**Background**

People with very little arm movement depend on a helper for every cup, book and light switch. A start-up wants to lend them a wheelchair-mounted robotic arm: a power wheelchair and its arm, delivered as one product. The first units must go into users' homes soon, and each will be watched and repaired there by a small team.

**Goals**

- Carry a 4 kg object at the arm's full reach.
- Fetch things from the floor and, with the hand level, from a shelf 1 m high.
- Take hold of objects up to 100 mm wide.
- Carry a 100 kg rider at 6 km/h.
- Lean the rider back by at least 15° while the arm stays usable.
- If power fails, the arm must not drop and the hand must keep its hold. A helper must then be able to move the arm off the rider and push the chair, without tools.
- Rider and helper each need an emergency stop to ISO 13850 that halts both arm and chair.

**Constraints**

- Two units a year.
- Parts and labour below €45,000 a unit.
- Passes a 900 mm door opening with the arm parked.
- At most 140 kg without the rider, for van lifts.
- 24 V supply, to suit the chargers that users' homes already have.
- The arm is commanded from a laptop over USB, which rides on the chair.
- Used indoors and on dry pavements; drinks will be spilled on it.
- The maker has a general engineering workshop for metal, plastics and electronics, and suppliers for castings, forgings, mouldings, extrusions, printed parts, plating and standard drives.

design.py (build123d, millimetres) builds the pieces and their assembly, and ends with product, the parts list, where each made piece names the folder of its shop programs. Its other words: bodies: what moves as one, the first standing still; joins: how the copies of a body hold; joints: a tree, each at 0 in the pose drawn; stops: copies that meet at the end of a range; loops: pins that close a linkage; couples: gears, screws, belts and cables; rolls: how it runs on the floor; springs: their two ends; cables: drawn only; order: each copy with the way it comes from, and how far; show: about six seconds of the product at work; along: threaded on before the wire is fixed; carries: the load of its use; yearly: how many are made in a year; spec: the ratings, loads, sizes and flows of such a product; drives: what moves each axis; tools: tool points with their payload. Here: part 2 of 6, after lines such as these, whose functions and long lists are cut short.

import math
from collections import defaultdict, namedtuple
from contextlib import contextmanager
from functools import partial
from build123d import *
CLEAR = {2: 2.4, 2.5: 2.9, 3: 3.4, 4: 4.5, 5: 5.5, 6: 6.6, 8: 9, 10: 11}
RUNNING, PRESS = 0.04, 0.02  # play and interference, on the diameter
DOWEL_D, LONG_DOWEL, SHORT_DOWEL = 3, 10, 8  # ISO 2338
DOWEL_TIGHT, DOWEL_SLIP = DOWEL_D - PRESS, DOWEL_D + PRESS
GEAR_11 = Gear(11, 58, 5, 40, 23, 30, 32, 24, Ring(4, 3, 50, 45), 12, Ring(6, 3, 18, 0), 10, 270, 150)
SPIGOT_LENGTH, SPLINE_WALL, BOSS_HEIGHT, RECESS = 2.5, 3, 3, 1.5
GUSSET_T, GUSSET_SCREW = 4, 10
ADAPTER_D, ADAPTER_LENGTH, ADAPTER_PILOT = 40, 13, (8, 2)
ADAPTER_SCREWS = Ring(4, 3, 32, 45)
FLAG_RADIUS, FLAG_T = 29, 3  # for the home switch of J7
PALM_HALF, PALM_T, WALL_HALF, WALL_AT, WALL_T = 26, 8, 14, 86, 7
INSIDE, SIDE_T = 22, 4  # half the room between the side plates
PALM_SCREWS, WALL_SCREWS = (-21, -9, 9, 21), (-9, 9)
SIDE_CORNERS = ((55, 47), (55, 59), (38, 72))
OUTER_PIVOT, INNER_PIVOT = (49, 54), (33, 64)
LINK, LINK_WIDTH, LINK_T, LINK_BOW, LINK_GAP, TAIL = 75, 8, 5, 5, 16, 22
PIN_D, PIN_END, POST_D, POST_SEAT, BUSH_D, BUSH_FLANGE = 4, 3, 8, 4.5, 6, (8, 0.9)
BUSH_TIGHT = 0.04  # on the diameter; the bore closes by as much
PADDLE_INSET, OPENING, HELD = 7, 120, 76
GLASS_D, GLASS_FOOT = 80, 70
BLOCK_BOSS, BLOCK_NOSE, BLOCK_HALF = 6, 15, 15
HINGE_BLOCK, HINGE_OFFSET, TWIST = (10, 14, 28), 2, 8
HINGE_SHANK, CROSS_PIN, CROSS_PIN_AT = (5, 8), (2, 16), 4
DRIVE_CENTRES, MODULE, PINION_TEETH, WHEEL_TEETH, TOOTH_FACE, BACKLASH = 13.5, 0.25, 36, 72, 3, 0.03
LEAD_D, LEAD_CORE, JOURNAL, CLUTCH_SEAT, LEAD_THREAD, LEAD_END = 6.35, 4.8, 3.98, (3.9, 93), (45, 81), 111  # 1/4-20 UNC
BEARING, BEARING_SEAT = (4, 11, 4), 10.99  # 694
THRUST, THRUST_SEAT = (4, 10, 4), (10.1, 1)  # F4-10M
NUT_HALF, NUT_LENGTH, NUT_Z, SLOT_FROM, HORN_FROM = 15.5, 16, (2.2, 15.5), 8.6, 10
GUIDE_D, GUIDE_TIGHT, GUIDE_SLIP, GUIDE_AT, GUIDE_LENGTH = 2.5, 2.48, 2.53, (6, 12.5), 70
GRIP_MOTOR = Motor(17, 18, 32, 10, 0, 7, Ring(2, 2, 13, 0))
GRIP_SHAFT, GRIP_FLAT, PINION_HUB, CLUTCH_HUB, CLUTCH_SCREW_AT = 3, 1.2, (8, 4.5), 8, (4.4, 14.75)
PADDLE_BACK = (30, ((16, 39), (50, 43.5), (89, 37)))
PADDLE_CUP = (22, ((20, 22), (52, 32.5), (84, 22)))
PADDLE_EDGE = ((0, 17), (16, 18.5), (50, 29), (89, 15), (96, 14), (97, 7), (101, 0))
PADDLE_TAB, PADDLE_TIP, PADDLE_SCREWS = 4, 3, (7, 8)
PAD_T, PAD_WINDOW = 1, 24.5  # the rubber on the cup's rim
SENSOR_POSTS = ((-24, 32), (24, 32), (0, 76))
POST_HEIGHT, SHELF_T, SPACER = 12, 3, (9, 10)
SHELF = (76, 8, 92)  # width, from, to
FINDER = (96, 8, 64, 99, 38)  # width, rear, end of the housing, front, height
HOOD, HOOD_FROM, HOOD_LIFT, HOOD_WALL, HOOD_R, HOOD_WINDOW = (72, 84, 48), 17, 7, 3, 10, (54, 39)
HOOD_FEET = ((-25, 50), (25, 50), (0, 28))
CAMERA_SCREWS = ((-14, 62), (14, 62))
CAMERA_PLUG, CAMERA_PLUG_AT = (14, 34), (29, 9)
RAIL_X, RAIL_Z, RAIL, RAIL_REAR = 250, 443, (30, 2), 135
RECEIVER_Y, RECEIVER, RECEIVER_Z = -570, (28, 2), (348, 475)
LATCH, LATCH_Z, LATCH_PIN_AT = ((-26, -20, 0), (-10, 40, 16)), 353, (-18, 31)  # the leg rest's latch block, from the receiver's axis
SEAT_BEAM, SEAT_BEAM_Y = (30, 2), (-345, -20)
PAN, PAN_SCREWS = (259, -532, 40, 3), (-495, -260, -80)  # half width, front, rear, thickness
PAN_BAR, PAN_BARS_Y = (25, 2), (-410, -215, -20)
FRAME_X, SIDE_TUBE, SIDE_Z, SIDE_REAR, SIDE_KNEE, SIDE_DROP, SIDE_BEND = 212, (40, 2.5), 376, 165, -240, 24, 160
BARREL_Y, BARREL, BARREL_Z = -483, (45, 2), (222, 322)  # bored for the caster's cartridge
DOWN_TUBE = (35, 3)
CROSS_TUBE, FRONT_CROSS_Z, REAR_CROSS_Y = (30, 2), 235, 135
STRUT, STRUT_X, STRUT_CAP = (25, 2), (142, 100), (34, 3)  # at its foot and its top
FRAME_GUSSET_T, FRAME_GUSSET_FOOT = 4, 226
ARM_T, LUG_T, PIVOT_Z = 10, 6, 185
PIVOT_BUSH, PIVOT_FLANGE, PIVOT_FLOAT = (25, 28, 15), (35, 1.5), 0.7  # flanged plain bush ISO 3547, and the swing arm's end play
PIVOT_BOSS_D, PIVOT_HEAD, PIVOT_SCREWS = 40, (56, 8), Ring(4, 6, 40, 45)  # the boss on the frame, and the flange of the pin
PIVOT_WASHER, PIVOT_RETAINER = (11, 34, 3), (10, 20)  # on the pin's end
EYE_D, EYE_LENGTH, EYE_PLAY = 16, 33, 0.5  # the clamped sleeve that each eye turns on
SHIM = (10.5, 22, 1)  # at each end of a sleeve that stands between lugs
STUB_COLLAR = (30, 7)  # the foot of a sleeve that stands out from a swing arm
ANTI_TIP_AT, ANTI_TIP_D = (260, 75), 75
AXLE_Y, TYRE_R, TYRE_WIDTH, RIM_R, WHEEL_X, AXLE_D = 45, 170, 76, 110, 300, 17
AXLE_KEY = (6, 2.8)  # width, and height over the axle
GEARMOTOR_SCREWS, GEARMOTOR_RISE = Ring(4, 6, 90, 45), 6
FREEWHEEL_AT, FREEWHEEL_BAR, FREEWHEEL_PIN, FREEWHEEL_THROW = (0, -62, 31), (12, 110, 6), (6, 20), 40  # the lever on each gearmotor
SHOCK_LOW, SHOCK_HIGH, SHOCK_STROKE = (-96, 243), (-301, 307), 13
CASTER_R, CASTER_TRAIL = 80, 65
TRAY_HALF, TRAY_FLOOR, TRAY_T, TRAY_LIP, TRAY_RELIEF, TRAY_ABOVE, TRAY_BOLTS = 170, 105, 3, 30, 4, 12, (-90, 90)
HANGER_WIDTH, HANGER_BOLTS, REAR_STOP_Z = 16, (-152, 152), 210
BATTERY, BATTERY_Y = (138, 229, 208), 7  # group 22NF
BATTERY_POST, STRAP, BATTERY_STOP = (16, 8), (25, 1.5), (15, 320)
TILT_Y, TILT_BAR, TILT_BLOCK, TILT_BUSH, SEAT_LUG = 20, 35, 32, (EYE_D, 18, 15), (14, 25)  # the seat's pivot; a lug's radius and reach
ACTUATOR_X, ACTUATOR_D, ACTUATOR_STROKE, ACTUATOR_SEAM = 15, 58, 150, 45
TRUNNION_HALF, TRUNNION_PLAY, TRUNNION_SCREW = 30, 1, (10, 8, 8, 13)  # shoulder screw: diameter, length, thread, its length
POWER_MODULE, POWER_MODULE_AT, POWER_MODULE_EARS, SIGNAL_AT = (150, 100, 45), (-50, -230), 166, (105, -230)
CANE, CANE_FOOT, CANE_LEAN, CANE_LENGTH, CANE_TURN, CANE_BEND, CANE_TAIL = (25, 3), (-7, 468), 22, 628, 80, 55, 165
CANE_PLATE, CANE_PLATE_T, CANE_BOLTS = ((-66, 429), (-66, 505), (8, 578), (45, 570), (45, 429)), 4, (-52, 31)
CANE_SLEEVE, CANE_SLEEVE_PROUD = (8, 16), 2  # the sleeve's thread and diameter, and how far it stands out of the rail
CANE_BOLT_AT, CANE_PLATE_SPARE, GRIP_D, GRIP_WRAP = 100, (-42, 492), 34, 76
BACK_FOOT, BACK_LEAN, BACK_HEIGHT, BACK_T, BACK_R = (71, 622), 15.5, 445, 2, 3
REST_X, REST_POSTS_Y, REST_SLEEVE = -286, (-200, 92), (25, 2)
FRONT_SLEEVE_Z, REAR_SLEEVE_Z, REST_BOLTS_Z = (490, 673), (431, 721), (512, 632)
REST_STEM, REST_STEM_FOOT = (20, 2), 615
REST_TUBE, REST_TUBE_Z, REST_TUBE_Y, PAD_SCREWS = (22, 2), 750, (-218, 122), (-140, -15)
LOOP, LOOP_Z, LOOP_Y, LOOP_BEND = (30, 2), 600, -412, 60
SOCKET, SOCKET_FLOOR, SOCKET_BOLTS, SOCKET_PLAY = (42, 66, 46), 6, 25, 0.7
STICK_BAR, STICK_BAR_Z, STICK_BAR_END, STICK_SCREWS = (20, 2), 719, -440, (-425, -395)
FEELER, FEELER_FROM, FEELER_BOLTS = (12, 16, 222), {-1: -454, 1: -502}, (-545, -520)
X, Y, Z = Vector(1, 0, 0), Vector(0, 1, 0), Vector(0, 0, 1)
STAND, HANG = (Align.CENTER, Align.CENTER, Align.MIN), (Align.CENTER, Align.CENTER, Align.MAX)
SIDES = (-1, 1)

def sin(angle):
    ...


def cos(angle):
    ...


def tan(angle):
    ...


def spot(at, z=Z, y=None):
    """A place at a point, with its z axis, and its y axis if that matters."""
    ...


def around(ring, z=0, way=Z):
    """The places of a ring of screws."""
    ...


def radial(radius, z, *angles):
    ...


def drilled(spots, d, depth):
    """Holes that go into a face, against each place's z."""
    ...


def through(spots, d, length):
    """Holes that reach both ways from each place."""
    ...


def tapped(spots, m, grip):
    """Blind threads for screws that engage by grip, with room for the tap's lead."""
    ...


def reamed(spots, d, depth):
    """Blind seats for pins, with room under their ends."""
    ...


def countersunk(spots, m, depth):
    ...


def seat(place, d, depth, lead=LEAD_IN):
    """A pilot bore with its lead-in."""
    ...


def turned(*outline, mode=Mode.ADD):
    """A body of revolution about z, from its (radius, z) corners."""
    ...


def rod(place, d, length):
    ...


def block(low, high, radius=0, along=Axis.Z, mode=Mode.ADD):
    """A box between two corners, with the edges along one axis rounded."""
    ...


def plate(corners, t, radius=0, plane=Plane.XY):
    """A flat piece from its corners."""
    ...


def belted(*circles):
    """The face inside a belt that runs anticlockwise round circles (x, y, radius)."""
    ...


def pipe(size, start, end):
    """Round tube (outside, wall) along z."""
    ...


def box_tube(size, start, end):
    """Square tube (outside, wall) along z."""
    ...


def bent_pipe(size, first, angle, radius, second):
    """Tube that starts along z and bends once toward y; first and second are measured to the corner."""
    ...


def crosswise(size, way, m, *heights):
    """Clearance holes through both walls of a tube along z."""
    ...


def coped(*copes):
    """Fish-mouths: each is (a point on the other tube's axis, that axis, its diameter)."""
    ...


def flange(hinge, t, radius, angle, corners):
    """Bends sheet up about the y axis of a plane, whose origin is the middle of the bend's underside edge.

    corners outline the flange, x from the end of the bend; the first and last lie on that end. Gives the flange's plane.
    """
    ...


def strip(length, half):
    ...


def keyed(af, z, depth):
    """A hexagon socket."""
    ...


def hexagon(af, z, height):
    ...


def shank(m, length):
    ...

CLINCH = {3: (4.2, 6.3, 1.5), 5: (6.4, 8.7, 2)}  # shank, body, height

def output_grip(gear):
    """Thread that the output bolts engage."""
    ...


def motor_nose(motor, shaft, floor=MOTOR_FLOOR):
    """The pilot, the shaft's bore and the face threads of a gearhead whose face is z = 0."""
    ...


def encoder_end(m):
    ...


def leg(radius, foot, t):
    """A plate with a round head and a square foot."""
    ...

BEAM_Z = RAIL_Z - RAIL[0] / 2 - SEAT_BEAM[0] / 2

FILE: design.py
def along_legs(gusset, heights):
    """Places on a gusset's face, in turn on the leg along x and on that along y."""
    return [Pos(*at, GUSSET_T) for h in heights for at in ((h, gusset.edge), (gusset.edge, h))]


def make_gusset(gusset):
    reach, toe = gusset.leg, 2 * gusset.edge
    with BuildPart() as web:
        plate(((0, 0), (reach, 0), (reach, toe), (toe, reach), (0, reach)), GUSSET_T, 1)
        drilled(along_legs(gusset, gusset.holes), CLEAR[4], GUSSET_T)
        if gusset.dowels:
            drilled(along_legs(gusset, gusset.dowels), DOWEL_SLIP, GUSSET_T)
    return web.part


# ================================================================ gripper


def link_angle(opening):
    """How far the links lean out at an opening between the paddles."""
    return math.degrees(math.asin((opening / 2 + PAD_T + PADDLE_INSET - INNER_PIVOT[0]) / LINK))


LEAN, LEAN_SHUT, LEAN_OPEN = link_angle(HELD), link_angle(0), link_angle(OPENING)
LEAN_MIDDLE = (LEAN_SHUT + LEAN_OPEN) / 2
TAIL_END = (-TAIL * cos(LEAN_MIDDLE), -TAIL * sin(LEAN_MIDDLE))
PIVOT_STEP = (OUTER_PIVOT[0] - INNER_PIVOT[0], OUTER_PIVOT[1] - INNER_PIVOT[1])
SCREW_Z = DRIVE_CENTRES / 2  # the lead screw lies this far above the middle, the motor as far below
PALM_FRONT = ADAPTER_LENGTH + PALM_T
LEAD_FROM = PALM_FRONT - BEARING[2]
THRUST_FROM = WALL_AT + THRUST_SEAT[1] - THRUST[2]
GUIDE_SEAT = (GUIDE_LENGTH - WALL_AT + PALM_FRONT) / 2


def nut_at(lean):
    return INNER_PIVOT[1] + TAIL * sin(lean - LEAN_MIDDLE)


def make_tool_adapter():
    """z = 0 is the J7 gear's output face. The half-moon flag covers the home switch for half a turn, so the switch tells which way home lies."""
    pilot, height = (ADAPTER_PILOT[0] - RUNNING) / 2, ADAPTER_LENGTH + ADAPTER_PILOT[1]
    with BuildPart() as adapter:
        turned((0, -RECESS), (ADAPTER_D / 2, -RECESS), (ADAPTER_D / 2, ADAPTER_LENGTH), (pilot, ADAPTER_LENGTH), (pilot, height - 0.3), (pilot - 0.3, height), (0, height))
        with BuildSketch(Plane.XY.offset(-RECESS)) as flag:
            Circle(FLAG_RADIUS)
            split(bisect_by=Plane.YZ)
            for side in SIDES:
                add(belted((0, 0, ADAPTER_D / 2), (0, side * (FLAG_RADIUS - 2), 2)))
        extrude(flag.sketch, FLAG_T, dir=Z)
        seat(spot((0, 0, -RECESS), -Z), GEAR_11.boss, RECESS, 0.3)
        drilled(around(GEAR_11.bolts, ADAPTER_LENGTH), CLEAR[3], ADAPTER_LENGTH)
        drilled(around(GEAR_11.bolts, ADAPTER_LENGTH), 6, ADAPTER_LENGTH - GEAR_11.bolt_length + output_grip(GEAR_11))
        tapped(around(ADAPTER_SCREWS, ADAPTER_LENGTH), 3, 6)
    return adapter.part


def cross_wall(half, t, screws, face, pin):
    """A wall between the side plates; face is the side that takes a bearing and the guide pin."""
    Box(2 * half, 2 * INSIDE, t, align=STAND)
    tapped([spot((x, side * INSIDE, t / 2), Y * side) for x in screws for side in SIDES], 3, 5)
    reamed([spot((0, side * INSIDE, t / 2), Y * side) for side in SIDES], DOWEL_TIGHT, SHORT_DOWEL - SIDE_T)
    seat(Pos(0, SCREW_Z, 0) * face, BEARING_SEAT, BEARING[2], 0.3)
    drilled([Pos(0, SCREW_Z, 0) * face], 7.5, BEARING[2] + 0.6)
    drilled([Pos(*GUIDE_AT, 0) * face], pin, t)


def make_gripper_base():
    with BuildPart() as base:
        cross_wall(PALM_HALF, PALM_T, PALM_SCREWS, Pos(0, 0, PALM_T), GUIDE_TIGHT)
        drilled(around(ADAPTER_SCREWS, PALM_T), CLEAR[3], PALM_T)
        seat(spot((0, 0, 0), -Z), ADAPTER_PILOT[0], ADAPTER_PILOT[1] + 0.3, 0.3)
    return base.part


def grip_motor_screws():
    return [Pos(0, -SCREW_Z, 0) * s for s in around(GRIP_MOTOR.screws, WALL_T)]


def make_gear_wall():
    """The grip pulls the lead screw forward, onto the thrust bearing in its back."""
    with BuildPart() as wall:
        cross_wall(WALL_HALF, WALL_T, WALL_SCREWS, Pos(0, 0, WALL_T), GUIDE_SLIP)
        drilled([Pos(0, SCREW_Z, WALL_T)], CLEAR[4], WALL_T)
        seat(spot((0, SCREW_Z, 0), -Z), *THRUST_SEAT, 0.3)
        drilled([Pos(0, -SCREW_Z, WALL_T)], GRIP_MOTOR.pilot, WALL_T)
        drilled(grip_motor_screws(), CLEAR[2], WALL_T)
        drilled(grip_motor_screws(), 5.2, 3)
    return wall.part


def side_screws():
    return [Pos(x, ADAPTER_LENGTH + PALM_T / 2, SIDE_T) for x in PALM_SCREWS] + [Pos(x, WALL_AT + WALL_T / 2, SIDE_T) for x in WALL_SCREWS]


def side_dowels(z):
    return [Pos(0, y, z) for y in (ADAPTER_LENGTH + PALM_T / 2, WALL_AT + WALL_T / 2)]


def pivots(z):
    return [Pos(side * x, y, z) for x, y in (INNER_PIVOT, OUTER_PIVOT) for side in SIDES]


def make_side_plate():
    half = ((PALM_HALF, ADAPTER_LENGTH), *SIDE_CORNERS, (WALL_HALF, WALL_AT + WALL_T))
    with BuildPart() as side:
        plate([*half, *((-x, y) for x, y in reversed(half))], SIDE_T, 2)
        drilled(pivots(SIDE_T), BUSH_D, SIDE_T)
        drilled(side_screws(), CLEAR[3], SIDE_T)
        drilled(side_dowels(SIDE_T), DOWEL_SLIP, SIDE_T)
        drilled([Pos(*at, SIDE_T) for at in SENSOR_POSTS], 4, SIDE_T)
    return side.part


def link_outline():
    """A bowed bar along y, from its root."""
    with BuildLine(mode=Mode.PRIVATE) as spine:
        ThreePointArc((0, 0), (LINK_BOW, LINK / 2), (0, LINK))
    SlotArc(spine.wire(), LINK_WIDTH)


def link_body(outline):
    extrude(outline, LINK_T / 2, both=True)
    through([Pos()], POST_SEAT, 2 * LINK_T)
    through([Pos(0, LINK, 0)], PIN_END + 0.1, 2 * LINK_T)


def make_outer_link():
    with BuildPart() as link:
        with BuildSketch() as outline:
            link_outline()
        link_body(outline.sketch)
    return link.part


def make_inner_link():
    """Its tail reaches in to the pull nut."""
    with BuildPart() as link:
        with BuildSketch() as outline:
            link_outline()
            with Locations(Pos(TAIL_END[0] / 2, TAIL_END[1] / 2) * Rot(0, 0, LEAN_MIDDLE)):
                SlotCenterToCenter(TAIL, LINK_WIDTH)
            fillet(outline.vertices().sort_by_distance((-LINK_WIDTH / 2, LINK_WIDTH / 2, 0))[0], 4.5)
        link_body(outline.sketch)
        through([Pos(*TAIL_END, 0)], PIN_END, 2 * LINK_T)
    return link.part


def stepped_pin(middle, seat_d, end, length):
    """The outline of a pin whose shoulders keep two links apart."""
    links = LINK_GAP + LINK_T
    half = [(end / 2 - 0.3, length), (end / 2, length - 0.3), (end / 2, links), (seat_d / 2 - 0.15, links), (seat_d / 2, links - 0.3), (seat_d / 2, LINK_GAP), (middle / 2, LINK_GAP)]
    if seat_d == end:
        del half[2:5]
    return (0, -length), *((r, -z) for r, z in half), *reversed(half), (0, length)


PIN_JOURNAL = PIN_D - BUSH_TIGHT - RUNNING
PIVOT_POST = stepped_pin(POST_D, POST_SEAT + PRESS, PIN_JOURNAL, INSIDE + SIDE_T)
TIP_PIN = stepped_pin(PIN_JOURNAL, PIN_END, PIN_END, LINK_GAP + LINK_T + 4)
DRIVE_PIN = stepped_pin(PIN_D - RUNNING, PIN_END + PRESS, PIN_END + PRESS, LINK_GAP + LINK_T)
BUSH = ((PIN_D / 2, -BUSH_FLANGE[1]), (BUSH_FLANGE[0] / 2, -BUSH_FLANGE[1]), (BUSH_FLANGE[0] / 2, 0), ((BUSH_D + BUSH_TIGHT) / 2, 0),
        ((BUSH_D + BUSH_TIGHT) / 2, SIDE_T - 0.3), (BUSH_D / 2 - 0.25, SIDE_T), (PIN_D / 2, SIDE_T))
LEAD_SCREW = ((0, LEAD_FROM), (JOURNAL / 2 - 0.3, LEAD_FROM), (JOURNAL / 2, LEAD_FROM + 0.3), (JOURNAL / 2, PALM_FRONT), (LEAD_CORE / 2, PALM_FRONT),
              (LEAD_CORE / 2, LEAD_THREAD[0]), (LEAD_D / 2, LEAD_THREAD[0]), (LEAD_D / 2, LEAD_THREAD[1] - 0.8), (LEAD_CORE / 2, LEAD_THREAD[1]),
              (LEAD_CORE / 2, THRUST_FROM), (JOURNAL / 2, THRUST_FROM), (JOURNAL / 2, CLUTCH_SEAT[1] - 0.5), (CLUTCH_SEAT[0] / 2, CLUTCH_SEAT[1]),
              (CLUTCH_SEAT[0] / 2, LEAD_END - 0.3), (CLUTCH_SEAT[0] / 2 - 0.3, LEAD_END), (0, LEAD_END))


def make_turned(outline):
    with BuildPart() as piece:
        turned(*outline)
    return piece.part


def sleeve(bore, d, length):
    return (bore / 2, 0), (d / 2, 0), (d / 2, length), (bore / 2, length)


NUT_HORN = round(WALL_AT - nut_at(LEAN_OPEN), 1)  # from the nut's middle


def make_pull_nut():
    """Its two horns meet the gear wall at the full opening, with the drive pins well inside their slots."""
    half = ((NUT_HALF, -NUT_LENGTH / 2), (NUT_HALF, NUT_HORN), (HORN_FROM, NUT_HORN), (HORN_FROM, NUT_LENGTH / 2))
    with BuildPart() as nut:
        with BuildSketch(Plane.XY.offset(NUT_Z[0])) as outline:
            Polygon(*half, *((-x, y) for x, y in reversed(half)), align=None)
            fillet([v for v in outline.vertices() if abs(v.Y - NUT_LENGTH / 2) < 0.01], 2.5)
        extrude(outline.sketch, NUT_Z[1] - NUT_Z[0])
        with BuildSketch() as slots:
            with Locations(*((side * NUT_HALF, 0) for side in SIDES)):
                SlotOverall(2 * (NUT_HALF - SLOT_FROM), PIN_D + 0.05)
        extrude(slots.sketch, 2 * NUT_Z[1], mode=Mode.SUBTRACT)
        through([spot((0, 0, SCREW_Z), Y)], LEAD_D, 2 * NUT_LENGTH)
        through([spot((-GUIDE_AT[0], 0, GUIDE_AT[1]), Y)], GUIDE_D + 0.1, 2 * NUT_LENGTH)
    return nut.part


def make_spur_gear(teeth, bore):
    """20 degree involute teeth; one stands on the x axis."""
    pitch = MODULE * teeth / 2
    base, root, tip = pitch * cos(20), pitch - 1.25 * MODULE, pitch + MODULE

    def flank(r, turn, side):
        roll = math.acos(min(base / r, 1))
        half = (math.pi * MODULE / 2 - BACKLASH) / (2 * pitch) + tan(20) - math.radians(20) - math.tan(roll) + roll
        return r * cos(turn + side * math.degrees(half)), r * sin(turn + side * math.degrees(half))

    radii = (root, pitch - MODULE / 2, pitch + MODULE / 4, tip)
    corners = [flank(r, 360 * i / teeth, side) for i in range(teeth) for side in SIDES for r in radii[::-side]]
    with BuildPart() as gear:
        plate(corners, TOOTH_FACE)
        Hole(bore / 2)
    return gear.part


def pinion_screw(radius):
    return radial(radius, TOOTH_FACE + PINION_HUB[1] / 2, 0)


def make_pinion():
    with BuildPart() as pinion:
        add(make_spur_gear(PINION_TEETH, GRIP_SHAFT))
        turned(*sleeve(GRIP_SHAFT, PINION_HUB[0], TOOTH_FACE + PINION_HUB[1]))
        drilled(pinion_screw(PINION_HUB[0] / 2), 2, PINION_HUB[0] / 2)
    return pinion.part


def make_grip_motor():
    m, r = GRIP_MOTOR, GRIP_MOTOR.d / 2
    with BuildPart() as case:
        turned((0, 0), (r - 0.5, 0), (r - 0.5, -m.head), (r, -m.head), (r, -m.head - m.can), (r - 0.3, -m.head - m.can), (r - 0.3, -encoder_end(m)), (0, -encoder_end(m)))
        motor_nose(m, GRIP_SHAFT, 3)
    return case.part


def clutch_screw():
    return spot((2.5, *CLUTCH_SCREW_AT), X)


def make_slip_clutch():
    """From the gear's seat to the slit clamping collar."""
    with BuildPart() as clutch:
        turned((CLUTCH_SEAT[0] / 2, 0), ((CLUTCH_HUB + PRESS) / 2, 0), ((CLUTCH_HUB + PRESS) / 2, TOOTH_FACE), (6, TOOTH_FACE), (6, TOOTH_FACE + 0.5), (8.5, TOOTH_FACE + 0.5),
               (8.5, 10), (6, 10), (6, 12), (7.5, 12), (7.5, 17.5), (CLUTCH_SEAT[0] / 2, 17.5))
        block((-0.4, 0, 10.5), (0.4, 10, 18), mode=Mode.SUBTRACT)
        drilled([clutch_screw() * Rot(180, 0, 0)], 4.2, 8)
        drilled([clutch_screw()], CLEAR[2], 2.5)
        drilled([clutch_screw()], 2, 12)
    return clutch.part


def make_finger_block():
    """The far side of the parallelogram; its origin is the inner link's tip."""
    with BuildPart() as finger:
        extrude(belted((0, 0, BLOCK_BOSS), (*PIVOT_STEP, BLOCK_BOSS), (8, BLOCK_NOSE - 3, 3), (3 - BLOCK_BOSS, BLOCK_NOSE - 3, 3)), BLOCK_HALF, both=True)
        through([Pos(), Pos(*PIVOT_STEP, 0)], BUSH_D, 3 * BLOCK_HALF)
        reamed([spot((HINGE_OFFSET, BLOCK_NOSE, 0), Y)], *HINGE_SHANK)
        through([spot((HINGE_OFFSET, BLOCK_NOSE - CROSS_PIN_AT, 0), X)], CROSS_PIN[0] - PRESS, 2 * CROSS_PIN[1])
    return finger.part


def make_hinge_pin():
    """A cross pin through its shank holds it in the finger block, with the leaf square to the links."""
    r, length = (HINGE_SHANK[0] - PRESS) / 2, HINGE_SHANK[1]
    with BuildPart() as pin:
        turned((0, -length), (r - 0.4, -length), (r, 0.4 - length), (r, 0), (4, 0), (4, 0.9), (2.48, 0.9), (2.48, 12), (3.4, 12), (3.4, 15), (0, 15))
        through([spot((0, 0, -CROSS_PIN_AT), X)], CROSS_PIN[0] + PRESS, 4 * r)
    return pin.part


def make_hinge_leaf():
    """The spring hinge's moving leaf, about z; the paddle lies on its -x face."""
    t, length, height = HINGE_BLOCK
    with BuildPart() as leaf:
        block((-t / 2, -height / 2, 1), (t / 2, height / 2, 1 + length), 1)
        through([Pos()], 5, 4 * length)
        drilled([Pos(0, 0, 1 + length)], 7, 3.05)
        drilled([spot((-t / 2, side * PADDLE_SCREWS[1], 1 + PADDLE_SCREWS[0]), -X) for side in SIDES], 3, t)
    return leaf.part


def paddle_screws():
    return [spot((PADDLE_SCREWS[0], side * PADDLE_SCREWS[1], 0), -Z) for side in SIDES]


def barrel(distance, arc, mode):
    """An arc turned about a line along x that lies below the paddle's face."""
    with BuildSketch(Plane.XZ) as section:
        with BuildLine():
            ThreePointArc(*((x, r - distance) for x, r in arc))
            Polyline((arc[2][0], arc[2][1] - distance), (arc[2][0], -distance / 2), (arc[0][0], -distance / 2), (arc[0][0], arc[0][1] - distance))
        make_face()
    revolve(section.sketch.rotate(Axis((0, 0, -distance), X), -80), Axis((0, 0, -distance), X), 160, mode=mode)


def paddle_outline():
    root, tab, widest, neck, lobe, notch, tip = PADDLE_EDGE
    with BuildSketch(mode=Mode.PRIVATE) as outline:
        with BuildLine():
            Polyline((0, 0), root, tab)
            ThreePointArc(tab, widest, neck)
            Polyline(neck, lobe, notch)
            TangentArc(tip, notch, tangent=(0, 1))
            Line(tip, (0, 0))
        make_face()
        mirror(about=Plane.XZ)
        for corner, radius in ((tab, 6), (neck, 6), (notch, 6), (lobe, 4)):
            fillet([v for v in outline.vertices() if abs(v.X - corner[0]) < 0.01 and abs(abs(v.Y) - corner[1]) < 0.01], radius)
    return outline.sketch


def make_paddle():
    """x from the root; z = 0 is the gripping face."""
    (start, _), _, (end, _) = PADDLE_BACK[1]
    with BuildPart() as paddle:
        barrel(*PADDLE_BACK, Mode.ADD)
        block((0, -40, 0), (start, 40, PADDLE_TAB))
        block((end, -40, 0), (PADDLE_EDGE[-1][0], 40, PADDLE_TIP))
        extrude(paddle_outline(), 20, dir=Z, mode=Mode.INTERSECT)
        barrel(*PADDLE_CUP, Mode.SUBTRACT)
        countersunk(paddle_screws(), 3, PADDLE_TAB)
    return paddle.part


def make_paddle_pad():
    """Lies on the paddle's face, round its hollow."""
    (start, _), (middle, _), (end, _) = PADDLE_CUP[1]
    with BuildPart() as pad:
        extrude(paddle_outline(), PAD_T, dir=Z)
        block((-1, -40, 0), (PADDLE_EDGE[1][0] - 3, 40, PAD_T), mode=Mode.SUBTRACT)
        with BuildSketch() as window:
            with BuildLine():
                for side in SIDES:
                    ThreePointArc((start, 0), (middle, side * PAD_WINDOW), (end, 0))
            make_face()
        extrude(window.sketch, PAD_T, dir=Z, mode=Mode.SUBTRACT)
    return pad.part


def make_wine_glass():
    """Its bowl lies on the paddles' upper edges."""
    r, held, edge = GLASS_D / 2, HELD / 2, PADDLE_EDGE[2][1]
    with BuildPart() as glass:
        with BuildSketch(Plane.XZ) as section:
            with BuildLine():
                Polyline((4.5, -68), (4.5, -138), (16, -145), (GLASS_FOOT / 2, -149), (GLASS_FOOT / 2, -151), (0, -151), (0, -58))
                ThreePointArc((0, -58), (26, -27), (held - 2, edge - 6))
                Polyline((held - 2, edge - 6), (r - 1.2, edge + 8), (r - 1.2, 56), (r, 56), (r, edge + 8), (held - 1, edge - 4))
                ThreePointArc((held - 1, edge - 4), (32, -16), (17, -47))
                ThreePointArc((17, -47), (9, -57), (4.5, -68))
            make_face()
        revolve(section.sketch, Axis.Z)
    return glass.part


# ================================================================ sensors over the gripper


def sensor_holes(z):
    return [Pos(*at, z) for at in SENSOR_POSTS]


def make_sensor_post():
    with BuildPart() as post:
        hexagon(7, 0, POST_HEIGHT)
        rod(Pos(0, 0, -SIDE_T), 4, SIDE_T)
        drilled([Pos(0, 0, POST_HEIGHT)], 4, 8)
    return post.part

def make_sensor_shelf():
    width, rear, front = SHELF
    with BuildPart() as shelf:
        block((-width / 2, rear, 0), (width / 2, front, SHELF_T), 5)
        drilled(sensor_holes(SHELF_T), CLEAR[4], SHELF_T)
        drilled([Pos(*at, SHELF_T) for at in HOOD_FEET + CAMERA_SCREWS], 3, SHELF_T)
    return shelf.part


def make_finder_housing():
    width, rear, joint, _, height = FINDER
    with BuildPart() as housing:
        block((-width / 2, rear, 0), (width / 2, joint, height))
        chamfer(housing.edges().filter_by(Axis.Z).group_by(Axis.Y)[0], 4)
        through(sensor_holes(0), CLEAR[4], 3 * height)
    return housing.part


FINDER_GLAND = spot((FINDER[0] / 2, FINDER[1] + 12, FINDER[4] / 2), X)
FINDER_CAP = ((0, 0), (7.5, 0), (7.5, 3), (6, 3), (6, 9), (5, 10), (0, 10))  # the screw cap on its side


def finder_window(mode):
    width, _, _, front, height = FINDER
    block((3 - width / 2, front - 2, 2), (width / 2 - 12, front, height - 2), mode=mode)


def make_finder_front():
    width, _, joint, front, height = FINDER
    with BuildPart() as cap:
        block((-width / 2, joint, 0), (width / 2, front, height))
        fillet(cap.edges().filter_by(Axis.Z).group_by(Axis.Y)[-1].sort_by(Axis.X)[-1], 11)
        finder_window(Mode.SUBTRACT)
        through(sensor_holes(0), CLEAR[4], 3 * height)
    return cap.part


def make_finder_window():
    with BuildPart() as window:
        finder_window(Mode.ADD)
    return window.part


def make_camera():
    """A board camera on two feet; z = 0 is the shelf."""
    with BuildPart() as camera:
        block((-19, 42, 4.5), (19, 94, 6.1), 2)
        for at in CAMERA_SCREWS:
            rod(Pos(*at, 0), 6, 4.5)
        block((-11, 72, 6.1), (11, 78, 38), 2, Axis.Y)
        rod(spot((0, 78, 23), Y), 15, 9)
        drilled([spot((0, 87, 23), Y)], 9, 2)
        block((-6, 42, 6.1), (6, 50, 11))
        block((12, 2, 4.5), (36, 44, 6.1), 2)
        drilled([Pos(*at, 6.1) for at in CAMERA_SCREWS], CLEAR[3], 6.1)
    return camera.part


def make_camera_plug():
    """Stands on the tail of the camera's board, behind the hood."""
    d, top = CAMERA_PLUG
    with BuildPart() as boot:
        rod(Pos(*CAMERA_PLUG_AT, 6.1), d, top - 6.1)
        fillet(boot.edges().sort_by(Axis.Z)[-1], 2)
    return boot.part


def make_camera_hood():
    width, length, height = HOOD
    top, front = HOOD_LIFT + height, HOOD_FROM + length
    with BuildPart() as hood:
        block((-width / 2, HOOD_FROM, HOOD_LIFT), (width / 2, front, top))
        fillet(hood.edges().group_by(Axis.Z)[-1] + hood.edges().filter_by(Axis.Z), HOOD_R)
        offset(amount=-HOOD_WALL, openings=hood.faces().sort_by(Axis.Z)[0])
        block((-HOOD_WINDOW[0] / 2, front - 10, -5), (HOOD_WINDOW[0] / 2, front + 1, HOOD_LIFT + HOOD_WINDOW[1]), 3, Axis.Y, Mode.SUBTRACT)
        for at in HOOD_FEET:
            rod(Pos(*at, 0), 10, top - HOOD_WALL + 0.5)
        drilled([Pos(*at, top) for at in HOOD_FEET], 6.6, top - 3)
        drilled([Pos(*at, top) for at in HOOD_FEET], CLEAR[3], top)
    return hood.part


# ================================================================ chair: tubes lie along z

FRAME_Y = SEAT_BEAM_Y[0]  # down tubes, front cross tube and struts stand under the front seat beam
LUG_GAP = EYE_LENGTH + 2 * SHIM[2]
ARM_X = FRAME_X - EYE_LENGTH / 2 - STUB_COLLAR[1]  # the swing arm's outer face
PIVOT_LENGTH = 2 * (FRAME_X - ARM_X)
PIVOT_BOSS = PIVOT_LENGTH - PIVOT_FLOAT - 2 * PIVOT_FLANGE[1]
RAIL_SIDE = RAIL_X + RAIL[0] / 2
CANE_SEAT = RAIL_SIDE + CANE_SLEEVE_PROUD  # where a cane's plate lies on its sleeves
CANE_SLEEVE_LENGTH = RAIL[0] + CANE_SLEEVE_PROUD
COPE_SHORT = 6  # a coped tube is sawn this short of the other's axis
SOCKETS_Y = (LOOP_Y, REST_POSTS_Y[1])
SOCKET_FOOT = REAR_SLEEVE_Z[0] - SOCKET_FLOOR

# Each coped tube: where it starts and ends, and its fish-mouths.
Coped = namedtuple("Coped", "start end copes")


def between(half, way, d, short=COPE_SHORT):
    return Coped(short - half, half - short, [((0, 0, side * half), way, d) for side in SIDES])


def side_tube_z(y):
    return SIDE_Z - (SIDE_KNEE - y) * tan(SIDE_DROP)


SIDE_RUN = SIDE_KNEE - BARREL_Y
SIDE_PATH = (SIDE_REAR - SIDE_KNEE, SIDE_DROP, SIDE_BEND, (SIDE_RUN - 10) / cos(SIDE_DROP))
SIDE_COPES = [((0, SIDE_RUN * tan(SIDE_DROP), SIDE_REAR - BARREL_Y), Y, BARREL[0])]
CANE_PATH = (CANE_LENGTH, CANE_TURN, CANE_BEND, CANE_TAIL)
LOOP_PATH = (REST_POSTS_Y[0] - LOOP_Y - COPE_SHORT, 90, LOOP_BEND, LOOP_Z - REAR_SLEEVE_Z[0])
LOOP_COPES = [((0, 0, -COPE_SHORT), Y, REST_SLEEVE[0])]
RAIL_CUT = Coped(-RAIL_REAR, -RECEIVER_Y - COPE_SHORT, [((0, 0, -RECEIVER_Y), Y, RECEIVER[0])])
DOWN_CUT = Coped(PIVOT_Z + COPE_SHORT, round(side_tube_z(FRAME_Y)) - COPE_SHORT,
                 [((0, 0, side_tube_z(FRAME_Y)), (0, cos(SIDE_DROP), sin(SIDE_DROP)), SIDE_TUBE[0]), ((0, 0, PIVOT_Z), X, PIVOT_BOSS_D)])
FRONT_CROSS_CUT = between(FRAME_X, Y, DOWN_TUBE[0])
REAR_CROSS_CUT = between(FRAME_X, X, SIDE_TUBE[0])
STRUT_TOP = BEAM_Z - SEAT_BEAM[0] / 2 - STRUT_CAP[1]
STRUT_LEAN = math.degrees(math.atan2(STRUT_X[0] - STRUT_X[1], STRUT_TOP - FRONT_CROSS_Z))
STRUT_CUT = Coped(COPE_SHORT, (STRUT_TOP - FRONT_CROSS_Z) / cos(STRUT_LEAN), [((0, 0, 0), (cos(STRUT_LEAN), 0, -sin(STRUT_LEAN)), CROSS_TUBE[0])])
PAN_Z = RAIL_Z + RAIL[0] / 2
PAN_BAR_CUT = Coped(COPE_SHORT - RAIL_X, RAIL_X - COPE_SHORT, [((0, (PAN_BAR[0] - RAIL[0]) / 2, side * RAIL_X), X, RAIL[0]) for side in SIDES])
CANE_X = CANE_SEAT - CANE[0] / 2
BACK_CUT = between(CANE_X, (sin(CANE_LEAN - BACK_LEAN), cos(CANE_LEAN - BACK_LEAN), 0), CANE[0])
STEM_CUT = Coped(REST_STEM_FOOT, REST_TUBE_Z - 3, [((0, 0, REST_TUBE_Z), Y, REST_TUBE[0])])
STICK_BAR_CUT = Coped(-REST_POSTS_Y[0] + COPE_SHORT, -STICK_BAR_END, [((0, 0, -REST_POSTS_Y[0]), Y, REST_STEM[0])])


SOCKET_BOLTS_Y = [y + side * SOCKET_BOLTS for y in SOCKETS_Y for side in SIDES]


def sleeve_length(size):
    """From the rail's inner side up to its far wall."""
    return round(RAIL[0] / 2 + math.sqrt((RAIL[0] / 2 - RAIL[1]) ** 2 - (size[1] / 2) ** 2) - 0.05, 1)


def make_rail_sleeve(size):
    """Tapped right through, and welded into a seat rail, so that a screw can be drawn tight without crushing the tube."""
    return make_turned(sleeve(*size, sleeve_length(size)))


def make_rail(side, size, screws_y):
    """z runs forward. The screws of the armrest or of the arm's mount go through the outer wall, into sleeves; the cane's sleeves pass both walls."""
    with BuildPart() as rail:
        pipe(RAIL, *RAIL_CUT[:2])
        coped(*RAIL_CUT.copes)
        crosswise(RAIL, X, size[0], *(-y for y in screws_y))
        drilled([spot((-side * RAIL[0] / 2, 0, -y), X * -side) for y in screws_y], size[1], RAIL[0] / 2)
        through([spot((0, 0, -y), X) for y in CANE_BOLTS], CANE_SLEEVE[1], RAIL[0] + 2)
        crosswise(RAIL, X, 5, *(-y for y in FEELER_BOLTS))
        crosswise(RAIL, Y, 5, *(-y for y in PAN_SCREWS))
    return rail.part


def make_caster_barrel():
    with BuildPart() as barrel:
        pipe(BARREL, *BARREL_Z)
    return barrel.part


LATCH_HEIGHT = LATCH[1][2]


def make_hanger_receiver():
    """Takes a leg rest's hanger; the leg rests are off."""
    with BuildPart() as receiver:
        pipe(RECEIVER, *RECEIVER_Z)
        crosswise(RECEIVER, X, 5, LATCH_Z + LATCH_HEIGHT / 2)
    return receiver.part


def make_latch_block():
    with BuildPart() as latch:
        block(*LATCH, 2)
        through([Pos()], RECEIVER[0], 3 * LATCH_HEIGHT)
        drilled([Pos(*LATCH_PIN_AT, LATCH_HEIGHT)], CLEAR[6], LATCH_HEIGHT)
        through([spot((LATCH[0][0], 0, LATCH_HEIGHT / 2), X)], 5, RECEIVER[0])
    return latch.part


def make_seat_beam():
    with BuildPart() as beam:
        box_tube(SEAT_BEAM, -RAIL_SIDE, RAIL_SIDE)
    return beam.part


def make_pan_bar():
    """Runs from rail to rail, flush with their tops, and bears the seat pan."""
    with BuildPart() as bar:
        box_tube(PAN_BAR, *PAN_BAR_CUT[:2])
        coped(*PAN_BAR_CUT.copes)
    return bar.part


def make_seat_lug():
    """A pair of these takes each seat pivot, and the actuator's eye; the origin is its hole, and its foot lies toward -y."""
    radius, reach = SEAT_LUG
    with BuildPart() as lug:
        leg(radius, reach, LUG_T)
        drilled([Pos()], CLEAR[10], LUG_T)
    return lug.part


def make_tilt_block():
    """Stands on a side tube, and takes the two bushes of a seat pivot."""
    with BuildPart() as bearing:
        Box(TILT_BAR, TILT_BAR, TILT_BLOCK, align=STAND)
        Hole(TILT_BUSH[1] / 2)
    return bearing.part


def make_trunnion_lug():
    """Drawn in the chair's side view; it wraps the front half of the cross tube."""
    with BuildPart() as lug:
        extrude(belted((PAN_BARS_Y[0], FRONT_CROSS_Z, 14), (FRAME_Y, FRONT_CROSS_Z, 28)), LUG_T, dir=Z)
        block((FRAME_Y, 0, 0), (0, RAIL_Z, LUG_T), mode=Mode.SUBTRACT)
        drilled([Pos(FRAME_Y, FRONT_CROSS_Z, LUG_T)], CROSS_TUBE[0], LUG_T)
        drilled([Pos(PAN_BARS_Y[0], FRONT_CROSS_Z, LUG_T)], TRUNNION_SCREW[0], LUG_T)
    return lug.part


def make_frame_gusset():
    """Drawn in the chair's side view; under the side tube, from the down tube to the caster's barrel."""
    rear, front, under = FRAME_Y - DOWN_TUBE[0] / 2, BARREL_Y + BARREL[0] / 2, SIDE_TUBE[0] / 2 / cos(SIDE_DROP)
    with BuildPart() as gusset:
        plate(((front, FRAME_GUSSET_FOOT), (rear, FRAME_GUSSET_FOOT), (rear, side_tube_z(rear) - under), (front, side_tube_z(front) - under)), FRAME_GUSSET_T, 3)
    return gusset.part


def make_side_tube():
    with BuildPart() as tube:
        bent_pipe(SIDE_TUBE, *SIDE_PATH)
        coped(*SIDE_COPES)
    return tube.part


def make_down_tube():
    with BuildPart() as tube:
        pipe(DOWN_TUBE, *DOWN_CUT[:2])
        coped(*DOWN_CUT.copes)
    return tube.part


def make_cross_tube(cut, holes):
    with BuildPart() as tube:
        pipe(CROSS_TUBE, *cut[:2])
        coped(*cut.copes)
        crosswise(CROSS_TUBE, X, 6, *holes)
    return tube.part


def make_seat_strut():
    """Leans toward -x; its top is cut level."""
    with BuildPart() as strut:
        box_tube(STRUT, STRUT_CUT.start, STRUT_CUT.end + STRUT[0])
        split(bisect_by=Plane((0, 0, STRUT_CUT.end), z_dir=(sin(STRUT_LEAN), 0, cos(STRUT_LEAN))), keep=Keep.BOTTOM)
        coped(*STRUT_CUT.copes)
    return strut.part


def make_strut_cap():
    """The level seat rests on it."""
    side, t = STRUT_CAP
    with BuildPart() as cap:
        block((-side / 2, -side / 2, 0), (side / 2, side / 2, t), 3)
    return cap.part


def make_shock_lug():
    """Drawn in the chair's side view."""
    with BuildPart() as lug:
        extrude(belted((*SHOCK_HIGH, 15), (FRAME_Y - 5, 298, 5), (FRAME_Y - 5, 268, 5), (FRAME_Y + 8, 268, 5)), LUG_T, dir=Z)
        drilled([Pos(*SHOCK_HIGH, LUG_T)], CLEAR[10], LUG_T)
    return lug.part


def make_swing_arm():
    """Drawn in the chair's side view; its tail carries the anti-tip wheel."""
    with BuildPart() as arm:
        extrude(belted((FRAME_Y, PIVOT_Z, 28), (AXLE_Y, TYRE_R, 58), (*SHOCK_LOW, 17)), ARM_T, dir=Z)
        extrude(belted((AXLE_Y, TYRE_R, 34), (*ANTI_TIP_AT, 16)), ARM_T, dir=Z)
        drilled([Pos(*at, ARM_T) for at in (SHOCK_LOW, ANTI_TIP_AT)], CLEAR[10], ARM_T)
        drilled([Pos(FRAME_Y, PIVOT_Z, ARM_T)], PIVOT_BUSH[0], ARM_T)
        drilled([Pos(FRAME_Y, PIVOT_Z, 0) * s for s in around(PIVOT_SCREWS, ARM_T)], PIVOT_SCREWS.m, ARM_T)
        drilled([Pos(AXLE_Y, TYRE_R, 0) * Rot(0, 0, -GEARMOTOR_RISE) * s for s in around(GEARMOTOR_SCREWS, ARM_T)], CLEAR[6], ARM_T)
    return arm.part


JOURNAL_R, PIN_BACK = (PIVOT_BUSH[0] - RUNNING) / 2, -ARM_T - PIVOT_HEAD[1]
PIVOT_PIN = ((0, PIVOT_LENGTH), (JOURNAL_R - 1, PIVOT_LENGTH), (JOURNAL_R, PIVOT_LENGTH - 1), (JOURNAL_R, -ARM_T), (PIVOT_HEAD[0] / 2, -ARM_T), (PIVOT_HEAD[0] / 2, PIN_BACK), (0, PIN_BACK))
RETAINER_GRIP = PIVOT_RETAINER[1] - PIVOT_WASHER[2]


def make_pivot_pin():
    """Its flange is screwed to the swing arm's inner face; it passes through the arm, whose outer face is z = 0, and runs in the frame's bushes.

    Over a kerb the wheel bends it with 128 N m: 84 MPa, and 2.3 kN on each far screw of the flange, which is drawn up to 9.
    """
    with BuildPart() as pin:
        turned(*PIVOT_PIN)
        countersunk(around(PIVOT_SCREWS, PIN_BACK, -Z), PIVOT_SCREWS.m, PIVOT_HEAD[1])
        tapped([Pos(0, 0, PIVOT_LENGTH)], PIVOT_RETAINER[0], RETAINER_GRIP)
    return pin.part


STUB_LENGTH = STUB_COLLAR[1] + EYE_LENGTH
STUB_SLEEVE = ((CLEAR[10] / 2, STUB_LENGTH), ((EYE_D - RUNNING) / 2 - 0.3, STUB_LENGTH), ((EYE_D - RUNNING) / 2, STUB_LENGTH - 0.3), ((EYE_D - RUNNING) / 2, STUB_COLLAR[1]),
               (STUB_COLLAR[0] / 2, STUB_COLLAR[1]), (STUB_COLLAR[0] / 2, 0), (CLEAR[10] / 2, 0))


def make_stub_sleeve():
    """Carries a strut's lower eye, or an anti-tip wheel. Bolted with 25 kN, its collar stays shut on the swing arm up to 106 N m; the strut at its stop gives 57."""
    return make_turned(STUB_SLEEVE)


def make_pivot_bush():
    """z = 0 is the back of its flange."""
    (bore, d, length), (flange_d, t) = PIVOT_BUSH, PIVOT_FLANGE
    return make_turned(((bore / 2, -t), (flange_d / 2, -t), (flange_d / 2, 0), (d / 2 + PRESS, 0), (d / 2 + PRESS, length), (bore / 2, length)))


def make_anti_tip_wheel():
    with BuildPart() as wheel:
        Cylinder(ANTI_TIP_D / 2, 26)
        fillet(wheel.edges().filter_by(GeomType.CIRCLE), 8)
        Cylinder(13, EYE_LENGTH - EYE_PLAY)
        Hole(EYE_D / 2)
    return wheel.part


def freewheel_bar(play=0):
    width, length, _ = FREEWHEEL_BAR
    return belted((0, 0, width / 2 + play), (0, -length, width / 2 + play))


def make_freewheel_lever():
    """Turns about z. Down, it draws the gearmotor's dog clutch out, and the chair can be pushed."""
    (width, length, t), (pin, pin_length) = FREEWHEEL_BAR, FREEWHEEL_PIN
    with BuildPart() as lever:
        extrude(freewheel_bar(), t / 2, both=True)
        Cylinder(pin / 2, pin_length)
        with Locations((0, -length, 0)):
            Sphere(width)
    return lever.part


def make_wheel_motor():
    """Worm gearmotor with brake and encoder; z out of the swing arm, the motor toward y. A gate on its back bounds the freewheel lever's throw."""
    gate, (pin, pin_length) = Pos(FREEWHEEL_AT), FREEWHEEL_PIN
    with BuildPart() as case:
        block((-52, -52, 0), (52, 70, 62), 20)
        block(gate.position - Vector(16, 14, 13), gate.position + Vector(16, 12, 13), 3, Axis.Y)
        for side in SIDES:
            extrude(gate * Rot(0, 0, side * FREEWHEEL_THROW / 2) * freewheel_bar(RUNNING / 2), FREEWHEEL_BAR[2] / 2 + RUNNING, both=True, mode=Mode.SUBTRACT)
        through([gate], pin + RUNNING, pin_length + 1)
        for start, d, length in ((70, 60, 14), (84, 64, 160), (244, 58, 42), (286, 40, 14)):
            rod(spot((0, start, 33), Y), d, length)
        drilled([Pos(0, 0, 62)], AXLE_D + 8.04, 50)
        drilled(around(GEARMOTOR_SCREWS, 0, -Z), 6, 14)
    return case.part


HUB_INNER, HUB_OUTER = WHEEL_X - TYRE_WIDTH / 2 - ARM_X, WHEEL_X + 8 - ARM_X


def axle_section(play):
    with BuildSketch(mode=Mode.PRIVATE) as section:
        Circle(AXLE_D / 2 - play)
        Rectangle(AXLE_D / 2 + AXLE_KEY[1] - play, AXLE_KEY[0] - 2 * play, align=(Align.MIN, Align.CENTER))
    return section.sketch


def make_wheel_axle():
    with BuildPart() as axle:
        rod(Pos(0, 0, 12.05), AXLE_D + 8, HUB_INNER - 12.05)
        extrude(Pos(0, 0, HUB_INNER) * axle_section(0.01), HUB_OUTER - HUB_INNER - 1)
        drilled([Pos(0, 0, HUB_OUTER - 1)], 8, 22)
    return axle.part


def make_wheel_rim():
    half = TYRE_WIDTH / 2
    with BuildPart() as rim:
        turned((RIM_R - 14, -half + 6), (RIM_R, -half + 6), (RIM_R, half - 6), (RIM_R - 8, half - 6), (RIM_R - 14, half - 14))
        turned((0, -half), (22, -half), (22, -14), (RIM_R - 13, -14), (RIM_R - 13, -9), (36, -9), (28, 14), (15, 14), (15, 8), (0, 8))
        with PolarLocations(0, 5, 15):
            with Locations(Pos(24, 0, -9) * Rot(0, 82, 0)):
                Cone(13, 9, RIM_R - 33, align=STAND)
        extrude(axle_section(0), TYRE_WIDTH, both=True, mode=Mode.SUBTRACT)
    return rim.part


def make_tyre():
    half = TYRE_WIDTH / 2
    with BuildPart() as tyre:
        with BuildSketch(Plane.XZ):
            with BuildLine():
                Line((RIM_R, 6 - half), (RIM_R, half - 6))
                ThreePointArc((RIM_R, half - 6), (135, half), (158, half - 7))
                ThreePointArc((158, half - 7), (TYRE_R, 0), (158, 7 - half))
                ThreePointArc((158, 7 - half), (135, -half), (RIM_R, 6 - half))
            make_face()
        revolve(axis=Axis.Z)
        with Locations(*((0, 0, side * (half - 1.6)) for side in SIDES)):
            Torus(144, 1.5)
        with PolarLocations(0, 40, 4.5):
            with Locations(*(Pos(TYRE_R - 3.5, 0, side * 19) * Rot(0, -side * 25, 0) * Rot(side * 28, 0, 0) for side in SIDES)):
                Box(10, 5, 34, mode=Mode.SUBTRACT)
    return tyre.part


CASTER_AXLE = (CASTER_TRAIL, CASTER_R - BARREL_Z[0])


def make_caster_cartridge():
    """The swivel's bearing cartridge and its cap; z = 0 is the barrel's lower end."""
    r, height = BARREL[0] / 2 - BARREL[1] + 1.5 * PRESS, BARREL_Z[1] - BARREL_Z[0]
    with BuildPart() as cartridge:
        turned((6.02, -3), (BARREL[0] / 2, -3), (BARREL[0] / 2, 0), (r, 0), (r, height), (r - 4, height + 2), (0, height + 3), (0, 90), (9, 90), (9, 84), (6.02, 84))
    return cartridge.part


def make_caster_fork():
    with BuildPart() as fork:
        turned((0, -4), (12, -4), (12, -3.05), (6, -3.05), (6, 84.05), (8.9, 84.05), (8.9, 89), (0, 89))
        plate(((-26, -4), (26, -4), (30, -22), (-48, -22)), 56, 3, Plane.YZ.offset(-28))
        extrude(Plane.YZ * belted((-48, -41, 21), (10, -38, 19)), 33, both=True)
        for side in SIDES:
            extrude(Plane.YZ.offset(side * 29) * belted((8, -42, 17), (*CASTER_AXLE, 12)), 3, both=True)
        rod(spot((-35, *CASTER_AXLE), X), 10, 70)
        rod(spot((-35, -48, -41), X), 14, 70)
    return fork.part


def make_caster_wheel():
    with BuildPart() as wheel:
        Cylinder(CASTER_R, 48)
        fillet(wheel.edges().filter_by(GeomType.CIRCLE), 20)
        drilled([Pos(0, 0, 24), spot((0, 0, -24), -Z)], CASTER_R + 20, 12)
        Cylinder(14, 51.9)
        Hole(5.02)
    return wheel.part


SHOCK_LENGTH = math.dist(SHOCK_LOW, SHOCK_HIGH)
COIL, COIL_FREE, COIL_RATE = (78, 188, 20, 8, 7), 118, 115  # from, to, mean radius, wire, turns; its free length; N a mm
PISTON = (126, 131)


def eye(z):
    """The end of a strut or an actuator, which turns on a sleeve along y."""
    rod(spot((0, (EYE_PLAY - EYE_LENGTH) / 2, z), Y), 22, EYE_LENGTH - EYE_PLAY)
    rod(spot((0, -9, z), Y), 25, 18)
    through([spot((0, 0, z), Y)], EYE_D, 2 * EYE_LENGTH)


def make_shock_rod():
    """With the lower eye and spring seat. Under the empty chair the piston stands at its top-out stop; a rider presses it in by 9 mm."""
    start, _, r, _, _ = COIL
    with BuildPart() as plunger:
        turned((0, 6), (6, 6), (6, start - 16), (16, start - 14), (16, start - 5), (r + 4, start - 5), (r + 4, start), (6, start),
               (6, PISTON[0]), (11.95, PISTON[0]), (11.95, PISTON[1]), (0, PISTON[1]))
        eye(0)
    return plunger.part


def make_shock_damper():
    _, end, r, _, _ = COIL
    mouth, floor = PISTON[0] - 12, PISTON[1] + SHOCK_STROKE
    with BuildPart() as damper:
        turned((0, floor), (12, floor), (12, PISTON[0]), (6.03, PISTON[0]), (6.03, mouth), (15, mouth),
               (15, end), (r + 4, end), (r + 4, end + 6), (13, end + 10), (7, SHOCK_LENGTH - 12), (7, SHOCK_LENGTH - 5), (0, SHOCK_LENGTH - 5))
        eye(SHOCK_LENGTH)
    return damper.part


def make_shock_coil():
    start, end, r, wire, turns = COIL
    with BuildPart() as coil:
        with BuildLine() as path:
            Helix((end - start - wire) / turns, end - start - wire, r, center=(0, 0, start + wire / 2))
        with BuildSketch(Plane(path.wire() @ 0, z_dir=path.wire() % 0)):
            Circle(wire / 2)
        sweep(is_frenet=True)
    return coil.part


TRAY_ENDS = (FRAME_Y + CROSS_TUBE[0] / 2, REAR_CROSS_Y - CROSS_TUBE[0] / 2)


PACK_HALF, STOP_Y = BATTERY[0] + 2, BATTERY_Y - (BATTERY[1] + BATTERY_STOP[0]) / 2 + 1.5


def module_ears(z):
    return [Pos(side * POWER_MODULE_EARS / 2, 0, z) for side in SIDES]


def make_power_module():
    """The chair's own motor controller, on its base plate."""
    length, width, height = POWER_MODULE
    with BuildPart() as module:
        block((-POWER_MODULE_EARS / 2 - 8, -width / 2, 0), (POWER_MODULE_EARS / 2 + 8, width / 2, 4), 8)
        block((-length / 2, -width / 2, 4), (length / 2, width / 2, height), 10)
        drilled(module_ears(4), CLEAR[5], 4)
    return module.part


def make_battery_tray():
    """Hangs from the cross tubes by its front wall and two rear hangers, between which the batteries slide out; z = 0 is its underside."""
    bend = 2 * TRAY_T
    front, rear, half = TRAY_ENDS[0] + bend, TRAY_ENDS[1] - bend, TRAY_HALF - bend
    with BuildPart() as tray:
        block((-half, front, 0), (half, rear, TRAY_T))
        block((-PACK_HALF, rear, 0), (PACK_HALF, TRAY_ENDS[1], TRAY_T))
        wall = flange(Plane((0, front, 0), x_dir=-Y, z_dir=Z), TRAY_T, TRAY_T, 90, strip(FRONT_CROSS_Z - TRAY_FLOOR + TRAY_ABOVE, half - TRAY_RELIEF))
        drilled([wall.location * Pos(FRONT_CROSS_Z - TRAY_FLOOR - bend, x, TRAY_T) for x in TRAY_BOLTS], CLEAR[6], TRAY_T)
        for x in HANGER_BOLTS:
            hanger = flange(Plane((x, rear, 0), x_dir=Y, z_dir=Z), TRAY_T, TRAY_T, 90, strip(SIDE_Z - TRAY_FLOOR + TRAY_ABOVE, HANGER_WIDTH / 2))
            drilled([hanger.location * Pos(z - TRAY_FLOOR - bend, 0, TRAY_T) for z in (REAR_STOP_Z, SIDE_Z)], CLEAR[6], TRAY_T)
        for side in SIDES:
            flange(Plane((side * half, (front + rear) / 2, 0), x_dir=X * side, z_dir=Z), TRAY_T, TRAY_T, 90, strip(TRAY_LIP, (rear - front) / 2 - TRAY_RELIEF))
        drilled([Pos(*POWER_MODULE_AT, 0) * ear for ear in module_ears(TRAY_T)], CLEAR[5], TRAY_T)
        drilled([Pos(*SIGNAL_AT, 0) * hole for hole in board_holes(TRAY_T)], CLINCH[3][0], TRAY_T)
        drilled([Pos(x, STOP_Y, TRAY_T) for x in HANGER_BOLTS], CLEAR[6], TRAY_T)
        with BuildSketch() as slots:
            with Locations(*((side * (PACK_HALF + STRAP[1] / 2), BATTERY_Y) for side in SIDES)):
                SlotOverall(STRAP[0] + 8, 5, rotation=90)
        extrude(slots.sketch, TRAY_T, mode=Mode.SUBTRACT)
    return tray.part


def battery_post(side):
    return Vector(0, side * (BATTERY[1] / 2 - 25), BATTERY[2])


def make_battery():
    width, length, height = BATTERY
    with BuildPart() as battery:
        block((2 - width / 2, 2 - length / 2, 0), (width / 2 - 2, length / 2 - 2, height - 25), 6)
        block((-width / 2, -length / 2, height - 25), (width / 2, length / 2, height), 8)
        for side in SIDES:
            rod(Pos(battery_post(side)), *BATTERY_POST)
        drilled(post_tops(), 6, 12)
    return battery.part


def post_tops():
    return [Pos(battery_post(side) + Z * BATTERY_POST[1]) for side in SIDES]


def make_battery_terminal(reach=11, height=14):
    """A ring lug in its insulating cup, which is longer where it holds the fuses."""
    with BuildPart() as terminal:
        block((-11, -reach, 0), (11, 11, height), 6)
        drilled([Pos(0, 0, height)], 13, height - 3)
        drilled([Pos(0, 0, height)], CLEAR[6], height)
    return terminal.part


def make_battery_strap():
    """Round both batteries and through the tray, whose underside is z = 0."""
    (width, t), top = STRAP, TRAY_T + BATTERY[2]
    with BuildPart() as strap:
        block((-PACK_HALF - t, -width / 2, -t), (PACK_HALF + t, width / 2, top + t))
        block((-PACK_HALF, -width, 0), (PACK_HALF, width, top), mode=Mode.SUBTRACT)
        block((-90, -15, top + t), (-65, 15, top + 5), 3)
    return strap.part


def make_battery_stop():
    side, length = BATTERY_STOP
    with BuildPart() as stop:
        Box(side, side, length)
        crosswise(BATTERY_STOP, Y, 6, *HANGER_BOLTS)
    return stop.part


ACTUATOR_LENGTH = PAN_Z - PAN_BAR[0] - SEAT_LUG[1] - FRONT_CROSS_Z  # from its trunnions to its eye, with the seat level
RAM_D, RAM_FOOT = 24, (-45, -37)  # the rod, and the nut that it rides on


def trunnions(out=0):
    return [spot((side * (TRUNNION_HALF + out), 0, 0), X * side) for side in SIDES]


def make_tilt_actuator():
    """Worm gearmotor and lead screw in one case; z = 0 is its trunnions."""
    bore, top = RAM_D / 2 + 1.5, RAM_FOOT[1] + ACTUATOR_STROKE
    with BuildPart() as case:
        block((-35, -33, 38), (83, 29, 125), 24, Axis.Y)
        rod(spot((-7, 29, 83), Y), 54, 100)
        rod(spot((45, 29, 93), Y), 38, 170)
        rod(Pos(0, 0, -52), ACTUATOR_D, 95)
        rod(Pos(0, 0, 120), 40, 20)
        rod(spot((-TRUNNION_HALF, 0, 0), X), 24, 2 * TRUNNION_HALF)
        block((ACTUATOR_SEAM - 1, -33, 38), (ACTUATOR_SEAM, 29, 125), mode=Mode.SUBTRACT)  # the seam between its halves
        block((ACTUATOR_SEAM - 1, -32, 39), (ACTUATOR_SEAM, 29, 124))
        for z in (61, 105):  # the bosses and heads of the screws that join them
            rod(spot((ACTUATOR_SEAM, -34, z), X), 12, 30)
            rod(spot((ACTUATOR_SEAM - 15, -34, z), X), 12, 14)
            rod(spot((ACTUATOR_SEAM - 18, -35, z), X), 8, 3)
        rod(spot((-7, -33, 83), -Y), 30, 4)  # the worm's bearing, and the ribs beside it
        for x in (11, 20, 29):
            block((x, -37, 70), (x + 3, -33, 96))
        turned((0, RAM_FOOT[0]), (bore, RAM_FOOT[0]), (bore, top), (RAM_D / 2 + 0.03, top), (RAM_D / 2 + 0.03, 140), (0, 140), mode=Mode.SUBTRACT)
        drilled(trunnions(), TRUNNION_SCREW[2], TRUNNION_SCREW[3] + 2)
    return case.part


def make_actuator_rod():
    """Its eye turns about y."""
    foot, top = RAM_FOOT
    with BuildPart() as ram:
        turned((0, foot), (RAM_D / 2 + 1.45, foot), (RAM_D / 2 + 1.45, top), (RAM_D / 2, top), (RAM_D / 2, ACTUATOR_LENGTH - 20), (8, ACTUATOR_LENGTH - 5), (0, ACTUATOR_LENGTH - 5))
        eye(ACTUATOR_LENGTH)
    return ram.part


def make_shoulder_screw():
    """ISO 7379; z = 0 is the shoulder's end."""
    d, length, m, thread = TRUNNION_SCREW
    r = (d - RUNNING) / 2
    with BuildPart() as screw:
        turned(*shank(m, thread), (m / 2, 0), (r, 0), (r, length), (0.8 * d, length), (0.8 * d, length + 7), (0, length + 7))
        keyed(5, length + 7, 4)
    return screw.part


def make_seat_pan():
    half, front, rear, t = PAN
    with BuildPart() as pan:
        block((-half, front, 0), (half, rear, t), 12)
        drilled([Pos(side * RAIL_X, y, t) for y in PAN_SCREWS for side in SIDES], CLEAR[5], t)
    return pan.part


def make_cane():
    with BuildPart() as cane:
        bent_pipe(CANE, *CANE_PATH)
        crosswise(CANE, X, 6, CANE_BOLT_AT)
    return cane.part


def make_cane_grip():
    """Goes on over the cane's end, which is z = 0, and round its bend."""
    straight, bore, r = CANE_TAIL - CANE_BEND * tan(CANE_TURN / 2), CANE[0] / 2, GRIP_D / 2
    with BuildPart() as grip:
        turned((bore, 0), (bore, -straight), (r, -straight), (r, 0), (r - 4, 5), (0, 5), (0, 0))
        with BuildSketch(Plane.XY.offset(-straight)) as section:
            Circle(r)
            Circle(bore, mode=Mode.SUBTRACT)
        revolve(section.sketch, Axis((0, CANE_BEND, -straight), X), GRIP_WRAP)
    return grip.part


CANE_BOLT = (CANE_FOOT[0] + CANE_BOLT_AT * sin(CANE_LEAN), CANE_FOOT[1] + CANE_BOLT_AT * cos(CANE_LEAN))
